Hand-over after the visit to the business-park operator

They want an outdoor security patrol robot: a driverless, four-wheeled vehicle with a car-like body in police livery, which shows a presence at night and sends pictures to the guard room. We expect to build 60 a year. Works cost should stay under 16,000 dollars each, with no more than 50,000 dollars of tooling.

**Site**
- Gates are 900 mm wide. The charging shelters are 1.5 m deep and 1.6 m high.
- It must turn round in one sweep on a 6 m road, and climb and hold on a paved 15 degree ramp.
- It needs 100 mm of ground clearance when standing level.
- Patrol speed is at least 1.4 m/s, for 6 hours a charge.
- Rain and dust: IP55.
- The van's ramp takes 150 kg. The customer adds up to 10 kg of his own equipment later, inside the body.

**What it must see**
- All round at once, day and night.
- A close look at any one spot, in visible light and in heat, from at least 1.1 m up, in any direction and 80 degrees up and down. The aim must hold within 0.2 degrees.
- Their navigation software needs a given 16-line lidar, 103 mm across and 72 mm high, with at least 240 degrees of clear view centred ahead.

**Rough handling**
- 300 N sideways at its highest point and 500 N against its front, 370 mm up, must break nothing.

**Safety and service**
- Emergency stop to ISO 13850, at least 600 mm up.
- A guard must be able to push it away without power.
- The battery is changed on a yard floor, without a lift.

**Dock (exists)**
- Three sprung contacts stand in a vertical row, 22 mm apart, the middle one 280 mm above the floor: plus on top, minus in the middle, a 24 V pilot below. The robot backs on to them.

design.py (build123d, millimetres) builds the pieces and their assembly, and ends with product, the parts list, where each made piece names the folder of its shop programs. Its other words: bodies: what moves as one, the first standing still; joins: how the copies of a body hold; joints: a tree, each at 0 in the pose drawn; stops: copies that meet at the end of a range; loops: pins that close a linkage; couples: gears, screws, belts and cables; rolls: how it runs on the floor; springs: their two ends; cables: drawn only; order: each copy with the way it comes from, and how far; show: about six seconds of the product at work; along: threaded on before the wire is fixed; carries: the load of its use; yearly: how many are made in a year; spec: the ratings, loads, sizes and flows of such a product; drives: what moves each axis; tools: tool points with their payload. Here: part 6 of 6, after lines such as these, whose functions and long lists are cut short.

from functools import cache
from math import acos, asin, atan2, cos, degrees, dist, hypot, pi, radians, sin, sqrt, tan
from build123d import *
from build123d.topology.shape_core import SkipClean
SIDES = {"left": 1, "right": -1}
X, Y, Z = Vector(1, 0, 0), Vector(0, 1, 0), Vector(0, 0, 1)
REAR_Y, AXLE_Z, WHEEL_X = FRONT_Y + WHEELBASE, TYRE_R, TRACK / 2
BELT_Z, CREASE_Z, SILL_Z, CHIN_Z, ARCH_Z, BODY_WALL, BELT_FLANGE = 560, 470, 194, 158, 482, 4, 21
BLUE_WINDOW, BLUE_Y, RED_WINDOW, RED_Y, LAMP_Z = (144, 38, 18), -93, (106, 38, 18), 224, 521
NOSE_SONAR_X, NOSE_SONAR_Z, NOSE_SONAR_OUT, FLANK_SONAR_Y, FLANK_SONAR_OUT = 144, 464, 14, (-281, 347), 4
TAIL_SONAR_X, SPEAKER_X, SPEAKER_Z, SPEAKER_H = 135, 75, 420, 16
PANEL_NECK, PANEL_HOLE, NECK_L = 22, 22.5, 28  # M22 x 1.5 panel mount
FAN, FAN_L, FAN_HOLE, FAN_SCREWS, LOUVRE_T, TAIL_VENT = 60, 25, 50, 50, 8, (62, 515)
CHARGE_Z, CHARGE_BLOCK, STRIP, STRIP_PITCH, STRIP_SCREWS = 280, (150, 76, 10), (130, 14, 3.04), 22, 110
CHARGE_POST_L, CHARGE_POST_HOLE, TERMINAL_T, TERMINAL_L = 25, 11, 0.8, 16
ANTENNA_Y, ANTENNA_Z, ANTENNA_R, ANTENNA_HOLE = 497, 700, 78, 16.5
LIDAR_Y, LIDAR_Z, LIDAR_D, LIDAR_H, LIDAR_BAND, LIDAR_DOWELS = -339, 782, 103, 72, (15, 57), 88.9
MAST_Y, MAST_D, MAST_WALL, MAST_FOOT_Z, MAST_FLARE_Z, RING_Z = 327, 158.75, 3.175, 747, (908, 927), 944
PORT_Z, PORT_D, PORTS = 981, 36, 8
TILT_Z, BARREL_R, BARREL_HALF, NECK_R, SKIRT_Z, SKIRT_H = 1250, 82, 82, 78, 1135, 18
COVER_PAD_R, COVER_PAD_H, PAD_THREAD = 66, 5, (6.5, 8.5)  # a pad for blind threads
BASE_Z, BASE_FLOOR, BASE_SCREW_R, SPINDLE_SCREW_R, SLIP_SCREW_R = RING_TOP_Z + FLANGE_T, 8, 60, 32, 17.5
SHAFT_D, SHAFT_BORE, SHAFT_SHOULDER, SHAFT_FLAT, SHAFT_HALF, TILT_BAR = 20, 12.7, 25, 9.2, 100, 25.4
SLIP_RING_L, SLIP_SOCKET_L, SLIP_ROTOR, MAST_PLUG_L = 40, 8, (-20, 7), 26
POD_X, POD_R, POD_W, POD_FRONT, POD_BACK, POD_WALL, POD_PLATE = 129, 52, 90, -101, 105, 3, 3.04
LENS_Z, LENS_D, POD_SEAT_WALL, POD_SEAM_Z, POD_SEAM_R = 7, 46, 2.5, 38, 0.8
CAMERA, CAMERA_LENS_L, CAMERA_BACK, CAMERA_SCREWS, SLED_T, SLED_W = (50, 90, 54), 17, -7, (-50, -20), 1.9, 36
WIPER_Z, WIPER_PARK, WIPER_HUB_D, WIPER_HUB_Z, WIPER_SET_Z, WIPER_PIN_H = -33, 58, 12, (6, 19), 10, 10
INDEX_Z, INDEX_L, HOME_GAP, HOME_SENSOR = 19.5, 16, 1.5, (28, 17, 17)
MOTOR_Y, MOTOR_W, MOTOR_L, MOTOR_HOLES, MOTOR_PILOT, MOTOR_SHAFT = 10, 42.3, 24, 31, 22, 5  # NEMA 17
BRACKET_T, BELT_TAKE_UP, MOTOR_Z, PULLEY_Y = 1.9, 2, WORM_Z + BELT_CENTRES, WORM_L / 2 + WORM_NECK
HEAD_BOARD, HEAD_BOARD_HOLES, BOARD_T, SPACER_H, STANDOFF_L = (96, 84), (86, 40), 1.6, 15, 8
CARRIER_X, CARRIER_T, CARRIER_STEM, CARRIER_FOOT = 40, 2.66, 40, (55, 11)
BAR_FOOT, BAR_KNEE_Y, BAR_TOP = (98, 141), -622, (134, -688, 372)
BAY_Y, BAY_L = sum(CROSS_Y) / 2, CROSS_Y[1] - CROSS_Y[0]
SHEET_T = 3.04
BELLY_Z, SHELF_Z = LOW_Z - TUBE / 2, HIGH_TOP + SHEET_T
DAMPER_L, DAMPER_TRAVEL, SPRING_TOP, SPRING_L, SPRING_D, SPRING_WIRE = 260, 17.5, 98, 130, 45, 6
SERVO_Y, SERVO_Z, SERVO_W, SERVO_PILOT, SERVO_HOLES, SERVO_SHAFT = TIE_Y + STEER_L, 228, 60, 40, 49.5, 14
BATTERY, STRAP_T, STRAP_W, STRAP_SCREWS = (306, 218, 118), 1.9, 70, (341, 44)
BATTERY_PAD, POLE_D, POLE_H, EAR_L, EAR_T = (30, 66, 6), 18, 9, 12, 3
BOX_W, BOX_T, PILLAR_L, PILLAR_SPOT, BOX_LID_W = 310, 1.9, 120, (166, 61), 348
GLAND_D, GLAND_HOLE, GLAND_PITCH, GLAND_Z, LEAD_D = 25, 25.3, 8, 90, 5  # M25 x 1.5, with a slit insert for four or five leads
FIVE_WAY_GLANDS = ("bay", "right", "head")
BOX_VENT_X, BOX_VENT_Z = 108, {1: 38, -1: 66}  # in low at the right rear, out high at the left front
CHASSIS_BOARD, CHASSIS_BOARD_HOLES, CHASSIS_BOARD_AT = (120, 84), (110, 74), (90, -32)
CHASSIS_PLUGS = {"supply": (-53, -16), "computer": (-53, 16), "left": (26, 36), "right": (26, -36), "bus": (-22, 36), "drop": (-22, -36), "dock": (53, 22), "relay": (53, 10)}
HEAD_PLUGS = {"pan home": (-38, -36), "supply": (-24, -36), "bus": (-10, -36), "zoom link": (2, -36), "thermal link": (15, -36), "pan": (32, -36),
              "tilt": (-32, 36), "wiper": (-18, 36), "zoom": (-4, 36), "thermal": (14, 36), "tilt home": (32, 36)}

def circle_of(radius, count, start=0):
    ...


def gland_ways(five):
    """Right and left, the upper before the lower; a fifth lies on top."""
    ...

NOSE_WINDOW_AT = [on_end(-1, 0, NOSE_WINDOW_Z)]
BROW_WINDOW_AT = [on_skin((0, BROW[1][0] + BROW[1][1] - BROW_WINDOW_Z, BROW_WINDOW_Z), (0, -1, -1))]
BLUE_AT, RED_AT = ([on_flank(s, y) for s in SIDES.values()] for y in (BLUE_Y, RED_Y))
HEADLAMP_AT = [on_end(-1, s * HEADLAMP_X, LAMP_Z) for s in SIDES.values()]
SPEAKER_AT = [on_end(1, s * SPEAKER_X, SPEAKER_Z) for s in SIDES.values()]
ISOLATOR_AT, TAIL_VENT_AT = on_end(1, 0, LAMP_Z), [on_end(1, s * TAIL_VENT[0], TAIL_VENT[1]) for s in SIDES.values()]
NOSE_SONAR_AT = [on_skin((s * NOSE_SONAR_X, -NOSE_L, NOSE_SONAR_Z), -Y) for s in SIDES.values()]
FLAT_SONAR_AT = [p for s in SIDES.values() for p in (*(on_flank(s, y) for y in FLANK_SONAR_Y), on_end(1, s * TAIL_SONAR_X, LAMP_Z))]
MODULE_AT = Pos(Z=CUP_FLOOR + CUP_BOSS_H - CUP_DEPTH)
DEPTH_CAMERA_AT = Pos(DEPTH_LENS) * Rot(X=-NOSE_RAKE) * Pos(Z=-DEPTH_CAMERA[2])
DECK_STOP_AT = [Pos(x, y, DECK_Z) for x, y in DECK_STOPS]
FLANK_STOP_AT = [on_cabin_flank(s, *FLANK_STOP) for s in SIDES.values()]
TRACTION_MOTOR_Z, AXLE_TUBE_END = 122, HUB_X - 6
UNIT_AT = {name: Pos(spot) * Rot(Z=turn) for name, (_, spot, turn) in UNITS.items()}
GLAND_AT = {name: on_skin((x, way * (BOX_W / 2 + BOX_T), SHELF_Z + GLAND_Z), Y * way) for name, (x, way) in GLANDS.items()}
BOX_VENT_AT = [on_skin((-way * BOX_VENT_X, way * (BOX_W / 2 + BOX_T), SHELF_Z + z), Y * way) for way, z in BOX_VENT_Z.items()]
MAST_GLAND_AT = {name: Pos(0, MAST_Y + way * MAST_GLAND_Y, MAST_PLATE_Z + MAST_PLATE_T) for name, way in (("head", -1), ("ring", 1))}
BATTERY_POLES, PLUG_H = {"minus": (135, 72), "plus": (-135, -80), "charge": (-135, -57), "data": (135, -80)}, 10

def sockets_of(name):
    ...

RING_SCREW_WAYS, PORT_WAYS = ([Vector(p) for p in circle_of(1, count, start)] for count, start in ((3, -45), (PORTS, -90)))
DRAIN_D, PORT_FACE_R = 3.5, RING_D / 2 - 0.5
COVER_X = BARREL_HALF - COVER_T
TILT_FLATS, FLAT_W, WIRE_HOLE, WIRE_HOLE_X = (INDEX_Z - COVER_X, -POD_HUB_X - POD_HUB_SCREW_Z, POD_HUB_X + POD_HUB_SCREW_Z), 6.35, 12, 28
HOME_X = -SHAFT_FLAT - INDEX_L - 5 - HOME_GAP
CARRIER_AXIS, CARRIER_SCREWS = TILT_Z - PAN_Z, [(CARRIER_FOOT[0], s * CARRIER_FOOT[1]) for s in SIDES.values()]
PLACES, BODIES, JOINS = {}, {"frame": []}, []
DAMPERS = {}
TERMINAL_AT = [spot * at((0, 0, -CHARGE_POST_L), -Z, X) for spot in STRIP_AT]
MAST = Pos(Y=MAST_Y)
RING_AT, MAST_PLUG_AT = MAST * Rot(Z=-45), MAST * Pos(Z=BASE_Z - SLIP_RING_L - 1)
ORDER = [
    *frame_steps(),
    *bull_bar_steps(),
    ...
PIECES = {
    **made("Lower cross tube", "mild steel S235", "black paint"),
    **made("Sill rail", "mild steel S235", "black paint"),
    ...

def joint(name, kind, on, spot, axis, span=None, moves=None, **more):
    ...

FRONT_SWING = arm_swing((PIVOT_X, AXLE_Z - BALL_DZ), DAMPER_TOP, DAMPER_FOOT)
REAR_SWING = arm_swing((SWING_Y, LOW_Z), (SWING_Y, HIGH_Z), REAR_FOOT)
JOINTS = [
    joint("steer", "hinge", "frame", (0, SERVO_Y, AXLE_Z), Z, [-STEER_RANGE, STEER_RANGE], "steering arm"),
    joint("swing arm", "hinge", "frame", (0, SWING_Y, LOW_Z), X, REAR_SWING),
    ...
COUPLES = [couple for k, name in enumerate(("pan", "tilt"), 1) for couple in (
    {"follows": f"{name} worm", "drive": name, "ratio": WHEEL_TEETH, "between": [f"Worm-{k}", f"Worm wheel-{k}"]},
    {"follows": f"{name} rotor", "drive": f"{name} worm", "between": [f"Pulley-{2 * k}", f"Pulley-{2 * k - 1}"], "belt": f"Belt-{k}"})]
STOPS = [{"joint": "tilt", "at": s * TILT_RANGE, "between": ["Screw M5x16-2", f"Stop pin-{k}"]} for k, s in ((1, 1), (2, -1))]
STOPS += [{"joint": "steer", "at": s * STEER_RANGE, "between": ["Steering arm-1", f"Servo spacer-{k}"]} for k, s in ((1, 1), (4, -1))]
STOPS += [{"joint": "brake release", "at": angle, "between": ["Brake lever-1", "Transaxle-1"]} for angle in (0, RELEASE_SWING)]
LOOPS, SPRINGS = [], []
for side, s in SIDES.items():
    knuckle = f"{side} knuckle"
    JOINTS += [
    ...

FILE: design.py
for number, (name, (spot, spring)) in enumerate(DAMPERS.items(), 1):
    arm, swing = (name.replace("front damper", "lower wishbone"), FRONT_SWING) if "front" in name else ("swing arm", REAR_SWING)
    seat, foot_seat, foot = (list((spot * Pos(Z=-depth)).position) for depth in (SPRING_TOP, SPRING_TOP + SPRING_L, DAMPER_L))
    JOINTS += [joint(name, "hinge", "frame", spot.position, spot.y_axis.direction), joint(f"{name} rod", "slide", name, spot.position, spot.z_axis.direction, [-DAMPER_TRAVEL, DAMPER_TRAVEL])]
    LOOPS.append({"between": [f"{name} rod", arm], "at": foot, "axis": list(spot.y_axis.direction)})
    next(j for j in JOINTS if j["name"] == arm)["holds_by"] = [spring[0], f"Spring seat-{number}"]  # the springs carry the robot; the swing arm has two
    SPRINGS.append({"copy": spring[0], "from": [name, seat], "to": [f"{name} rod", foot_seat]})
    STOPS += [{"joint": arm, "at": angle, "between": [f"Damper rod-{number}", f"Damper body-{number}"]} for angle in swing]


def cable(d, colour, *path):
    """Straight runs with rounded corners. A point lies on the frame unless a body's name stands before it."""
    body, points = "frame", []
    for item in path:
        if isinstance(item, str):
            body = item
        else:
            points.append((body, Vector(item)))
    ways = [(b - a).normalized() for (_, a), (_, b) in zip(points, points[1:])]
    through = [(*points[0], ways[0])]
    for (body, corner), before, after in zip(points[1:], ways, ways[1:]):
        reach = 3.5 * d * tan(radians(before.get_angle(after) / 2))
        through += [(body, corner - before * reach, before), (body, corner + after * reach, after)] if reach > 0.5 else [(body, corner, after)]
    return {"d": d, "finish": f"{colour} rubber", "through": [[body, list(p), list(way)] for body, p, way in (*through, (*points[-1], ways[-1]))]}


def plug(unit, number):
    if unit == "Chassis board":
        return Vector(*CHASSIS_BOARD_AT, SHELF_Z + SPACER_H + BOARD_T) + Vector(CHASSIS_PLUGS[number])
    return (UNIT_AT[unit] * Pos(sockets_of(unit)[number])).position + Z * PLUG_H


def rise(unit, number, z, *via):
    """From a plug up to a height, and on at that height."""
    start = plug(unit, number)
    return [start, (start.X, start.Y, z), *((x, y, z) for x, y in via)]


def fall(unit, number, z, *via):
    return rise(unit, number, z, *reversed(via))[::-1]


def behind(spot, depth, run=40):
    """Squarely into the back of a fitting."""
    return [(spot * Pos(Z=-depth - more)).position for more in (run, 0)]


def link(d, colour, start, end, z, *via):
    return cable(d, colour, *rise(*start, z, *via), *fall(*end, z))


def gland_way(spot, gland, number, z):
    return (spot * Pos(*gland_ways(gland in FIVE_WAY_GLANDS)[number], z)).position


def leaving(unit, number, gland, way, *via):
    """From a plug in the box, out through one way of a gland, and on at that height."""
    inner, outer = (gland_way(GLAND_AT[gland], gland, way, z) for z in (-36, 44))
    return [*rise(unit, number, inner.Z), inner, outer, *((x, y, outer.Z) for x, y in via)]


LEAD_Z = BELLY_Z + BATTERY[2] + POLE_H / 2  # no lead that leaves with the belly plate lies higher


def from_pole(d, colour, pole, end):
    centre = Vector(*BATTERY_POLES[pole], LEAD_Z) + Y * BAY_Y
    over, socket = fall(*end, LEAD_Z)
    return cable(d, colour, centre + (Vector(over) - centre).normalized() * (POLE_D / 2), over, socket)


def power_cables():
    box_z = AXLE_Z + TRACTION_MOTOR_Z + 64
    charging = (("red", ("Charge relay", 2)), ("black", ("Traction driver", 1)))
    return [
        from_pole(8, "red", "plus", ("Main fuse", 0)), from_pole(8, "black", "minus", ("Traction driver", 3)),
        from_pole(5, "red", "charge", ("Fuse box", 4)), from_pole(4, "purple", "data", ("Steering driver", 1)),
        *(cable(8, "red", *rise(*start, LAMP_Z + up, (-190, 300), (0, 460)), behind(ISOLATOR_AT * Pos(Y=up), 40)[1]) for start, up in ((("Main fuse", 1), 5), (("Contactor", 2), -5))),
        link(8, "red", ("Contactor", 1), ("Second contactor", 2), 270), link(8, "red", ("Second contactor", 1), ("Traction driver", 2), LEAD_Z, (-170, 22), (-170, 84), (170, 84)),
        link(3, "red", ("Contactor", 1), ("Precharge resistor", 1), 245), link(3, "red", ("Precharge resistor", 0), ("Second contactor", 1), 245),
        link(8, "red", ("Contactor", 2), ("Fuse box", 1), 260), link(8, "red", ("Second contactor", 1), ("Fuse box", 3), 270),
        link(5, "red", ("Fuse box", 2), ("Steering driver", 2), LEAD_Z, (-135, -33.5)), link(5, "black", ("Traction driver", 1), ("Steering driver", 3), 255),
        link(4, "red", ("Charge relay", 0), ("Fuse box", 5), 225),
        *(cable(d, colour, *rise("Traction driver", socket, z, (x, 120), (x, 230)), (x - 10, 330, 450), "swing arm", (end, REAR_Y, 450), (end, REAR_Y, box_z))
          for d, colour, socket, z, x, end in ((11, "orange", 6, 368, 128, 55), (6, "grey", 5, 400, 114, 32))),
        cable(8, "orange", *rise("Steering driver", 0, SERVO_Z + 122, (110, -54), (0, -160)), (0, SERVO_Y + 42, SERVO_Z + 122)),
        *(cable(4, colour, *((spot * Pos(x, 0, 3)).position for x in (TERMINAL_L, TERMINAL_L + 15 + 5 * k)), (-STRIP_SCREWS / 2, 530 - 6 * k, 480 - 5 * k), (-125, 400, 480 - 5 * k),
                (-125, 205 + 5 * k, 480 - 5 * k), *fall(*end, 372 - 5 * k, (-125, 205 + 5 * k), (-125, 140))) for k, (spot, (colour, end)) in enumerate(zip(TERMINAL_AT, charging))),
        cable(LEAD_D, "grey", *leaving("Chassis board", "dock", "right", 4, (-110, 410)), (-STRIP_SCREWS / 2, 515, 470), *((TERMINAL_AT[2] * Pos(x, 0, 3)).position for x in (TERMINAL_L + 25, TERMINAL_L))),
    ]


def to_the_bay(start, gland, way):
    """From a plug in the box, out through its front wall, down, and back under the shelf: the points, and their last height."""
    layer = 8 * (-1 if way == 4 else way % 2)
    x, y, _ = gland_way(GLAND_AT[gland], gland, way, 52 - layer)
    *inside, outer = leaving(*start, gland, way)
    z = 396 + layer
    return [*inside, (x, y, outer.Z), (x, y, z), (x, -60, z)], z


def box_cables():
    lidar_back = LIDAR_Y + LIDAR_D / 2
    leads = [
        link(4, "black", ("Converter", 2), ("Computer", 0), 526), link(4, "black", ("Converter", 3), ("Network switch", 0), 549), link(4, "black", ("Converter", 4), ("Router", 3), 516),
        link(4, "black", ("Converter", 7), ("Chassis board", "supply"), 508), link(4, "grey", ("Converter", 0), ("Safety relay", 1), 503, (-30, -135)),
        link(5, "blue", ("Computer", 2), ("Network switch", 1), 528), link(5, "blue", ("Network switch", 9), ("Router", 2), 505), link(4, "black", ("Computer", 1), ("Navigation unit", 1), 526),
        link(4, "purple", ("Computer", 7), ("Chassis board", "computer"), 526), link(4, "yellow", ("Computer", 8), ("Safety relay", 2), 549), link(4, "black", ("Converter", 1), ("Safety relay", 6), 512, (-30, -88)),
        link(4, "red", ("Converter", 5), ("Safety relay", 7), 522),
    ]
    leads += [cable(3, "black", *rise("Converter", 8, 540, *via), *behind(spot, BOX_T + FAN_L, 12)) for spot, via in zip(BOX_VENT_AT, ([(-BOX_VENT_X, 118)], [(BOX_VENT_X, -118)]))]
    for gland, ways in (("bay", (("purple", ("Chassis board", "bus"), ("Steering driver", 1)), ("grey", ("Safety relay", 0), ("Contactor", 0)),
                                 ("black", ("Converter", 1), ("Traction driver", 1)), ("red", ("Converter", 0), ("Fuse box", 0)), ("grey", ("Chassis board", "relay"), ("Charge relay", 1)))),
                        ("safety", (("yellow", ("Safety relay", 4), ("Traction driver", 4)), ("yellow", ("Safety relay", 4), ("Steering driver", 4)), ("grey", ("Safety relay", 0), ("Second contactor", 0))))):
        for way, (colour, start, end) in enumerate(ways):
            path, z = to_the_bay(start, gland, way)
            leads.append(cable(LEAD_D, colour, *path, *fall(*end, z)))
    path, z = to_the_bay(("Safety relay", 5), "safety", 3)
    leads.append(cable(LEAD_D, "yellow", *path, (121, 100, z), (121, 230, z), (111, 330, 458), "swing arm", (103, REAR_Y, 458), (103, REAR_Y, AXLE_Z + TRACTION_MOTOR_Z + 42)))  # the brake's coil
    leads.append(link(4, "purple", ("Steering driver", 1), ("Traction driver", 0), 275))
    for way, x, colour, start in ((0, 4, "blue", ("Network switch", 6)), (2, -4, "black", ("Converter", 6))):
        leads.append(cable(LEAD_D, colour, *leaving(*start, "nose", way, (x, lidar_back + 24)), (x, lidar_back + 24, LIDAR_Z + 7), (x, lidar_back, LIDAR_Z + 7)))
    for way, x, start, seat in ((3, -6, ("Computer", 4), NOSE_WINDOW_AT[0] * DEPTH_CAMERA_AT), (1, 6, ("Chassis board", "drop"), BROW_WINDOW_AT[0] * MODULE_AT)):
        leads.append(cable(LEAD_D, "black", *leaving(*start, "nose", way, (x, -470)), *behind(seat, 6, 22)))
    # The lid's leads end in plugs, and lie in a bow that lets it rise on the mast.
    for start, gland, x, y in ((("Router", 0), "left", 4, 0), (("Router", 1), "right", -4, -3), (("Navigation unit", 0), "right", -4, 3)):
        way, wide = 2 * (y > 0), 50 * x - y
        leads.append(cable(LEAD_D, "black", *leaving(*start, gland, way, (wide, 250), (wide, 430), (x, ANTENNA_Y + y)), (x, ANTENNA_Y + y, ANTENNA_Z - 14)))
    left, right, front, left_flank, right_flank = (behind(spot, 40, 20) for spot in (*DECK_STOP_AT, *FLANK_STOP_AT))
    leads += [cable(LEAD_D, "yellow", *path) for path in ([*leaving("Safety relay", 3, "left", 2, (215, 240), (215, 420)), *left], [*left[::-1], *right],
                                                          [*right[::-1], (-150, 440, right[0].Z), (-150, 330, 670), (-150, -100, 690), *right_flank],
                                                          [*right_flank[::-1], (-190, -300, 600), (-112, -470, 540), *front],
                                                          [*front[::-1], (112, -530, 540), (190, -300, 600), *left_flank])]
    for (side, s), socket, spot in zip(SIDES.items(), (6, 3), SPEAKER_AT):
        leads.append(cable(LEAD_D, "grey", *leaving("Computer", socket, side, 2 - s, (s * 90, 410)), (s * SPEAKER_X, 500, 495), *behind(spot, NECK_L, 25)))
    return leads


def loom(side, s):
    """One side's fan, sonars and lamps, from tail to nose: the lead loops from one T-plug to the next."""
    fittings = [*((p, BODY_WALL + FAN_L) for p in TAIL_VENT_AT), *((p * MODULE_AT, 6) for p in BLUE_AT + RED_AT), *((p, NECK_L) for p in HEADLAMP_AT),
                *((p, 34.5 - NOSE_SONAR_OUT) for p in NOSE_SONAR_AT), *((p, 34.5 - FLANK_SONAR_OUT) for p in FLAT_SONAR_AT)]
    entries = [behind(spot, depth, 30) for spot, depth in sorted(fittings, key=lambda f: -round(f[0].position.Y)) if spot.position.X * s > 0]
    return [cable(LEAD_D, "grey", *leaving("Chassis board", side, side, 2 + s, (s * TAIL_VENT[0], 440)), *entries[0]), *(cable(LEAD_D, "grey", *a[::-1], *b) for a, b in zip(entries, entries[1:]))]


def up_the_mast(start, gland, way):
    above = gland_way(MAST_GLAND_AT[gland], gland, way, 60)
    return [*leaving(*start, gland, way, (above.X, above.Y)), above]


def mast_cables():
    leads, axis, port_back = [], Vector(0, MAST_Y, PORT_Z), PORT_FACE_R - 30
    # The head's leads make one turn in the mast, so that it can be lifted and unplugged.
    turn = [MAST * Pos(x, y, MAST_FOOT_Z + 95 + 11 * k) for k, (x, y) in enumerate(circle_of(55, 4, -90))]
    for way, (colour, start) in enumerate((("blue", ("Network switch", 7)), ("blue", ("Network switch", 8)), ("black", ("Converter", 5)), ("grey", ("Computer", 5)), ("red", ("Safety relay", 8)))):
        leads.append(cable(LEAD_D, colour, *up_the_mast(start, "head", way), *(gland_way(spot, "head", way, 0) for spot in (*turn, MAST * Pos(Z=MAST_FLARE_Z[1]), MAST_PLUG_AT * Pos(Z=-MAST_PLUG_L)))))
    for way, (lamp, camera) in enumerate(zip(PORT_WAYS[::2], PORT_WAYS[1::2])):
        leads.append(cable(LEAD_D, "blue", *up_the_mast(("Network switch", 2 + way), "ring", way), axis + camera * 20 - Z * 80, axis + camera * 20, axis + camera * port_back))
        leads.append(cable(3, "black", *(axis + Z * 6 + port * r for port, r in ((camera, port_back), (camera, 38), (lamp, 38), (lamp, port_back)))))
    return leads


def head_cables():
    """Points are measured from where the two axes cross."""
    centre, board, clear = Vector(0, MAST_Y, TILT_Z), CARRIER_X + STANDOFF_L + BOARD_T, HEAD_BOARD[1] / 2 + 15
    sensor, sensor_top, motor_back = -HOME_X + HOME_SENSOR[1] / 2, COVER_PAD_H + HOME_SENSOR[2], MOTOR_L - MOTOR_Y

    def lead(d, colour, socket, across, *path, pin=0):
        """From a socket, round the nearest edge of the board at y = across, and on behind it."""
        y, z = HEAD_PLUGS[socket]
        edge = clear if z > 0 else -clear
        points = [(board, y + pin, z), (board + 11, y + pin, z), (board + 11, across, edge), (WIRE_HOLE_X, across, edge), *path]
        return cable(d, colour, "head", *(p if isinstance(p, str) else centre + p for p in points))

    leads = [
        lead(2.5, "grey", "pan", 32, (motor_back + 9, 32, -40), (motor_back, 32, -40)),
        lead(2.5, "grey", "tilt", -32, (MOTOR_Z - COVER_X, -32, clear), (MOTOR_Z - COVER_X, -32, motor_back)),
        lead(2.5, "black", "pan home", -sensor, (0, -sensor, -clear), (0, -sensor, sensor_top - CARRIER_AXIS)),
        lead(2.5, "black", "tilt home", 32, (0, 32, clear), (-15, sensor, 0), (sensor_top - COVER_X, sensor, 0)),
    ]
    for k, ((socket, pin), (x, y)) in enumerate(zip((("supply", -5), ("supply", 0), ("bus", 0), ("zoom link", 0), ("thermal link", 0)), circle_of(2.6, 5))):
        leads.append(lead(3, "grey", socket, 3.5 * k - 37.5, (x, y - 22, -38), (x, y, -38), (x, y, BASE_Z + SLIP_ROTOR[1] - TILT_Z), pin=pin))
    # The pods' leads hang slack for the tilt; a loop behind each camera lets it be drawn out and unplugged.
    for socket, s in (("thermal", 1), ("zoom", -1)):
        x, loop = WIRE_HOLE_X + 1.7 * s, POD_BACK - 20
        leads.append(lead(3, "blue", socket, 20 + 2 * s, (x, 0, clear - 10), "pods", (x, 0, 26), (x, 0, 1), (s * (SHAFT_HALF + 12), 0, 1), (s * (SHAFT_HALF + 12), loop, 1),
                          (s * POD_X, loop, LENS_Z + 16), (s * POD_X, CAMERA_BACK + 4, LENS_Z + 16)))
    for colour, s in (("red", 1), ("black", -1)):
        x, z, drop = WIRE_HOLE_X + 0.7 * s, -1.5 - 0.7 * s, -SHAFT_HALF - 4.5 + 0.7 * s
        leads.append(lead(1, colour, "wiper", 14 + s, (x, 3, clear - 10), "pods", (x, 3, 26), (x, 3, z), (drop, 3, z), (drop, 3, WIPER_Z),
                          (5 * s - POD_X, -30, WIPER_Z), (5 * s - POD_X, POD_FRONT + POD_PLATE + 36, WIPER_Z), pin=s))
    return leads


CABLES = [*power_cables(), *box_cables(), *(lead for side, s in SIDES.items() for lead in loom(side, s)), *mast_cables(), *head_cables()]

product = {
    "name": "Outdoor security patrol robot",
    "yearly": 60,
    "pieces": PIECES,
    "bodies": BODIES,
    "joins": JOINS,
    "joints": JOINTS,
    "loops": LOOPS,
    "springs": SPRINGS,
    "stops": STOPS,
    "couples": COUPLES,
    "rolls": {"along": list(-Y), "wheels": [[f"{side} {end} wheel", f"Tyre-{2 * i + k + 1}"] for i, side in enumerate(SIDES) for k, end in enumerate(("front", "rear"))]},
    # The two rear drives are one motor and one brake behind a differential
    # Traction: 2.55 Nm x 40 x 0.9, half at each wheel. Steering: 0.32 Nm x 100 x 0.9. Pan and tilt: 0.15 Nm running, 0.18 holding, x 50 x 0.4.
    "drives": [
        *({"joint": f"{side} rear wheel", "by": ["Transaxle-1", f"Half shaft-{k}"], "rated": 45, "peak": 100, "speed": 450, "brake": True} for k, side in enumerate(SIDES, 1)),
        {"joint": "steer", "by": ["Steering servo-1", "Servo shaft-1"], "rated": 28, "peak": 60, "speed": 180},
        {"joint": "pan", "by": ["Stepper-1", "Stepper shaft-1"], "rated": 3, "peak": 3.6, "speed": 60},
        {"joint": "tilt", "by": ["Stepper-2", "Stepper shaft-2"], "rated": 3, "peak": 3.6, "speed": 40},
        {"joint": "wiper", "by": ["Wiper motor-1", "Wiper shaft-1"], "rated": 0.1, "peak": 0.2, "speed": 120},
    ],
    "tools": [{"on": "Box lid-1", "at": [0, 0, SHELF_Z + PILLAR_L + SHEET_T], "payload_kg": 10}, {"on": "Zoom camera-1", "at": [-POD_X, MAST_Y + POD_FRONT, TILT_Z + LENS_Z], "payload_kg": 0}],
    "carries": [{"on": ["Box lid-1"], "newtons": 100}],
    # Rails
    #   25.6 V, 100 A peak: battery > main fuse (100 A) > isolator > two contactors in series > traction driver (45 A), 16 mm2
    #     the second contactor closes late, when the resistor across it has charged the drivers
    #   25.6 V, 20 A peak: second contactor > fuse box (20 A) > steering driver (8 A), 2.5 mm2; its minus returns by the traction driver's
    #   25.6 V, 10 A: ahead of the contactors > fuse box (15 A) > converter and safety relay, 2.5 mm2
    #   12 V, 20 A: converter, one fused outlet each > computer, switch, router, chassis board, lidar, the box's fans, and the head (5 A; it takes 3.2 A with both axes at their rating)
    #   12 V, 2.4 A: the head's outlet > a contact of the safety relay > its own lead and slip ring way > the pan, tilt and wiper drivers
    #   5 V and 3.3 V, 0.2 A: regulators on the two boards; USB from the computer
    # Loads and inputs
    #   traction motor and its encoder: traction driver, by the power cable and the signal cable over the swing arm
    #   brake: the traction driver's brake output, through a contact of the safety relay, by its own cable over the swing arm
    #     its release lever frees the robot for pushing, without power; the lever's switch, in the signal cable, bars the traction driver
    #   steering servo and its encoder: steering driver, by one hybrid cable
    #   five stop buttons in series, two channels, and remote stop from the computer: safety relay, which opens the brake's coil, takes both drivers' torque off,
    #     drops both contactors and cuts the pan, tilt and wiper drivers' rail, while the cameras stay on;
    #     it resets only when their mirror contacts show that both have opened
    #   strobes, headlamps, sonars, the tail's fans: chassis board, by the two looms along the belt line; drop sensor: chassis board; CAN from the computer by the board to both drivers and the battery's BMS
    #   depth camera, speakers, navigation unit: computer; antenna: navigation unit and router; lidar: switch
    #   ring cameras: switch, with power over their cables; each switches the infrared lamp beside it
    #   pan and tilt steppers, their encoders and home sensors, wiper and pod cameras: head board, through the slip ring: both 12 V rails and their return on the 10 A ways, RS-485 from the computer, two links to the switch
    #   pan and tilt seek their home sensors at every start, and correct their count whenever they pass them; the pods' leads lie in the tilt shaft
    #   charging: top strip > charge relay > fuse box (25 A) > the battery's charge input, 4 mm2; middle strip: minus, which keeps a wet film from joining the other two
    #     bottom strip: the dock's 24 V pilot > chassis board, which reports the docking and feeds the relay's coil from it, across a diode; so a flat pack charges, and away from the dock all three are dead
    #     the board holds the drives while the relay is in, and opens it before the robot leaves
    "cables": CABLES,
    "order": ORDER,
    "show": [
        {"move": {"roll": 600, "pan": 50}, "seconds": 1.5},
        {"move": {"steer": 20, "roll": 750, "pan": -70, "tilt": -20}, "seconds": 1.5},
        {"move": {"steer": -20, "roll": 900, "pan": 180, "tilt": 75, "wiper": 90, "left lower wishbone": 6, "swing arm": 3}, "seconds": 2},
        {"move": {"steer": 0, "roll": 1200, "pan": 360, "tilt": 0, "wiper": 0, "left lower wishbone": 0, "swing arm": 0}, "light": True, "seconds": 2},
    ],
    "spec": {"grams": 134000, "size": [860, 1350, 1332], "volts": 25.6, "watts": 230, "ip": 55, "run_hours": 6,
             "loads": [{"on": "Head housing-1", "newtons": 300, "way": list(X), "at": [0, MAST_Y, TILT_Z + BARREL_R]}, {"on": "Bull bar-1", "newtons": 500, "way": list(Y), "at": [0, *BAR_TOP[1:]]}]},
}
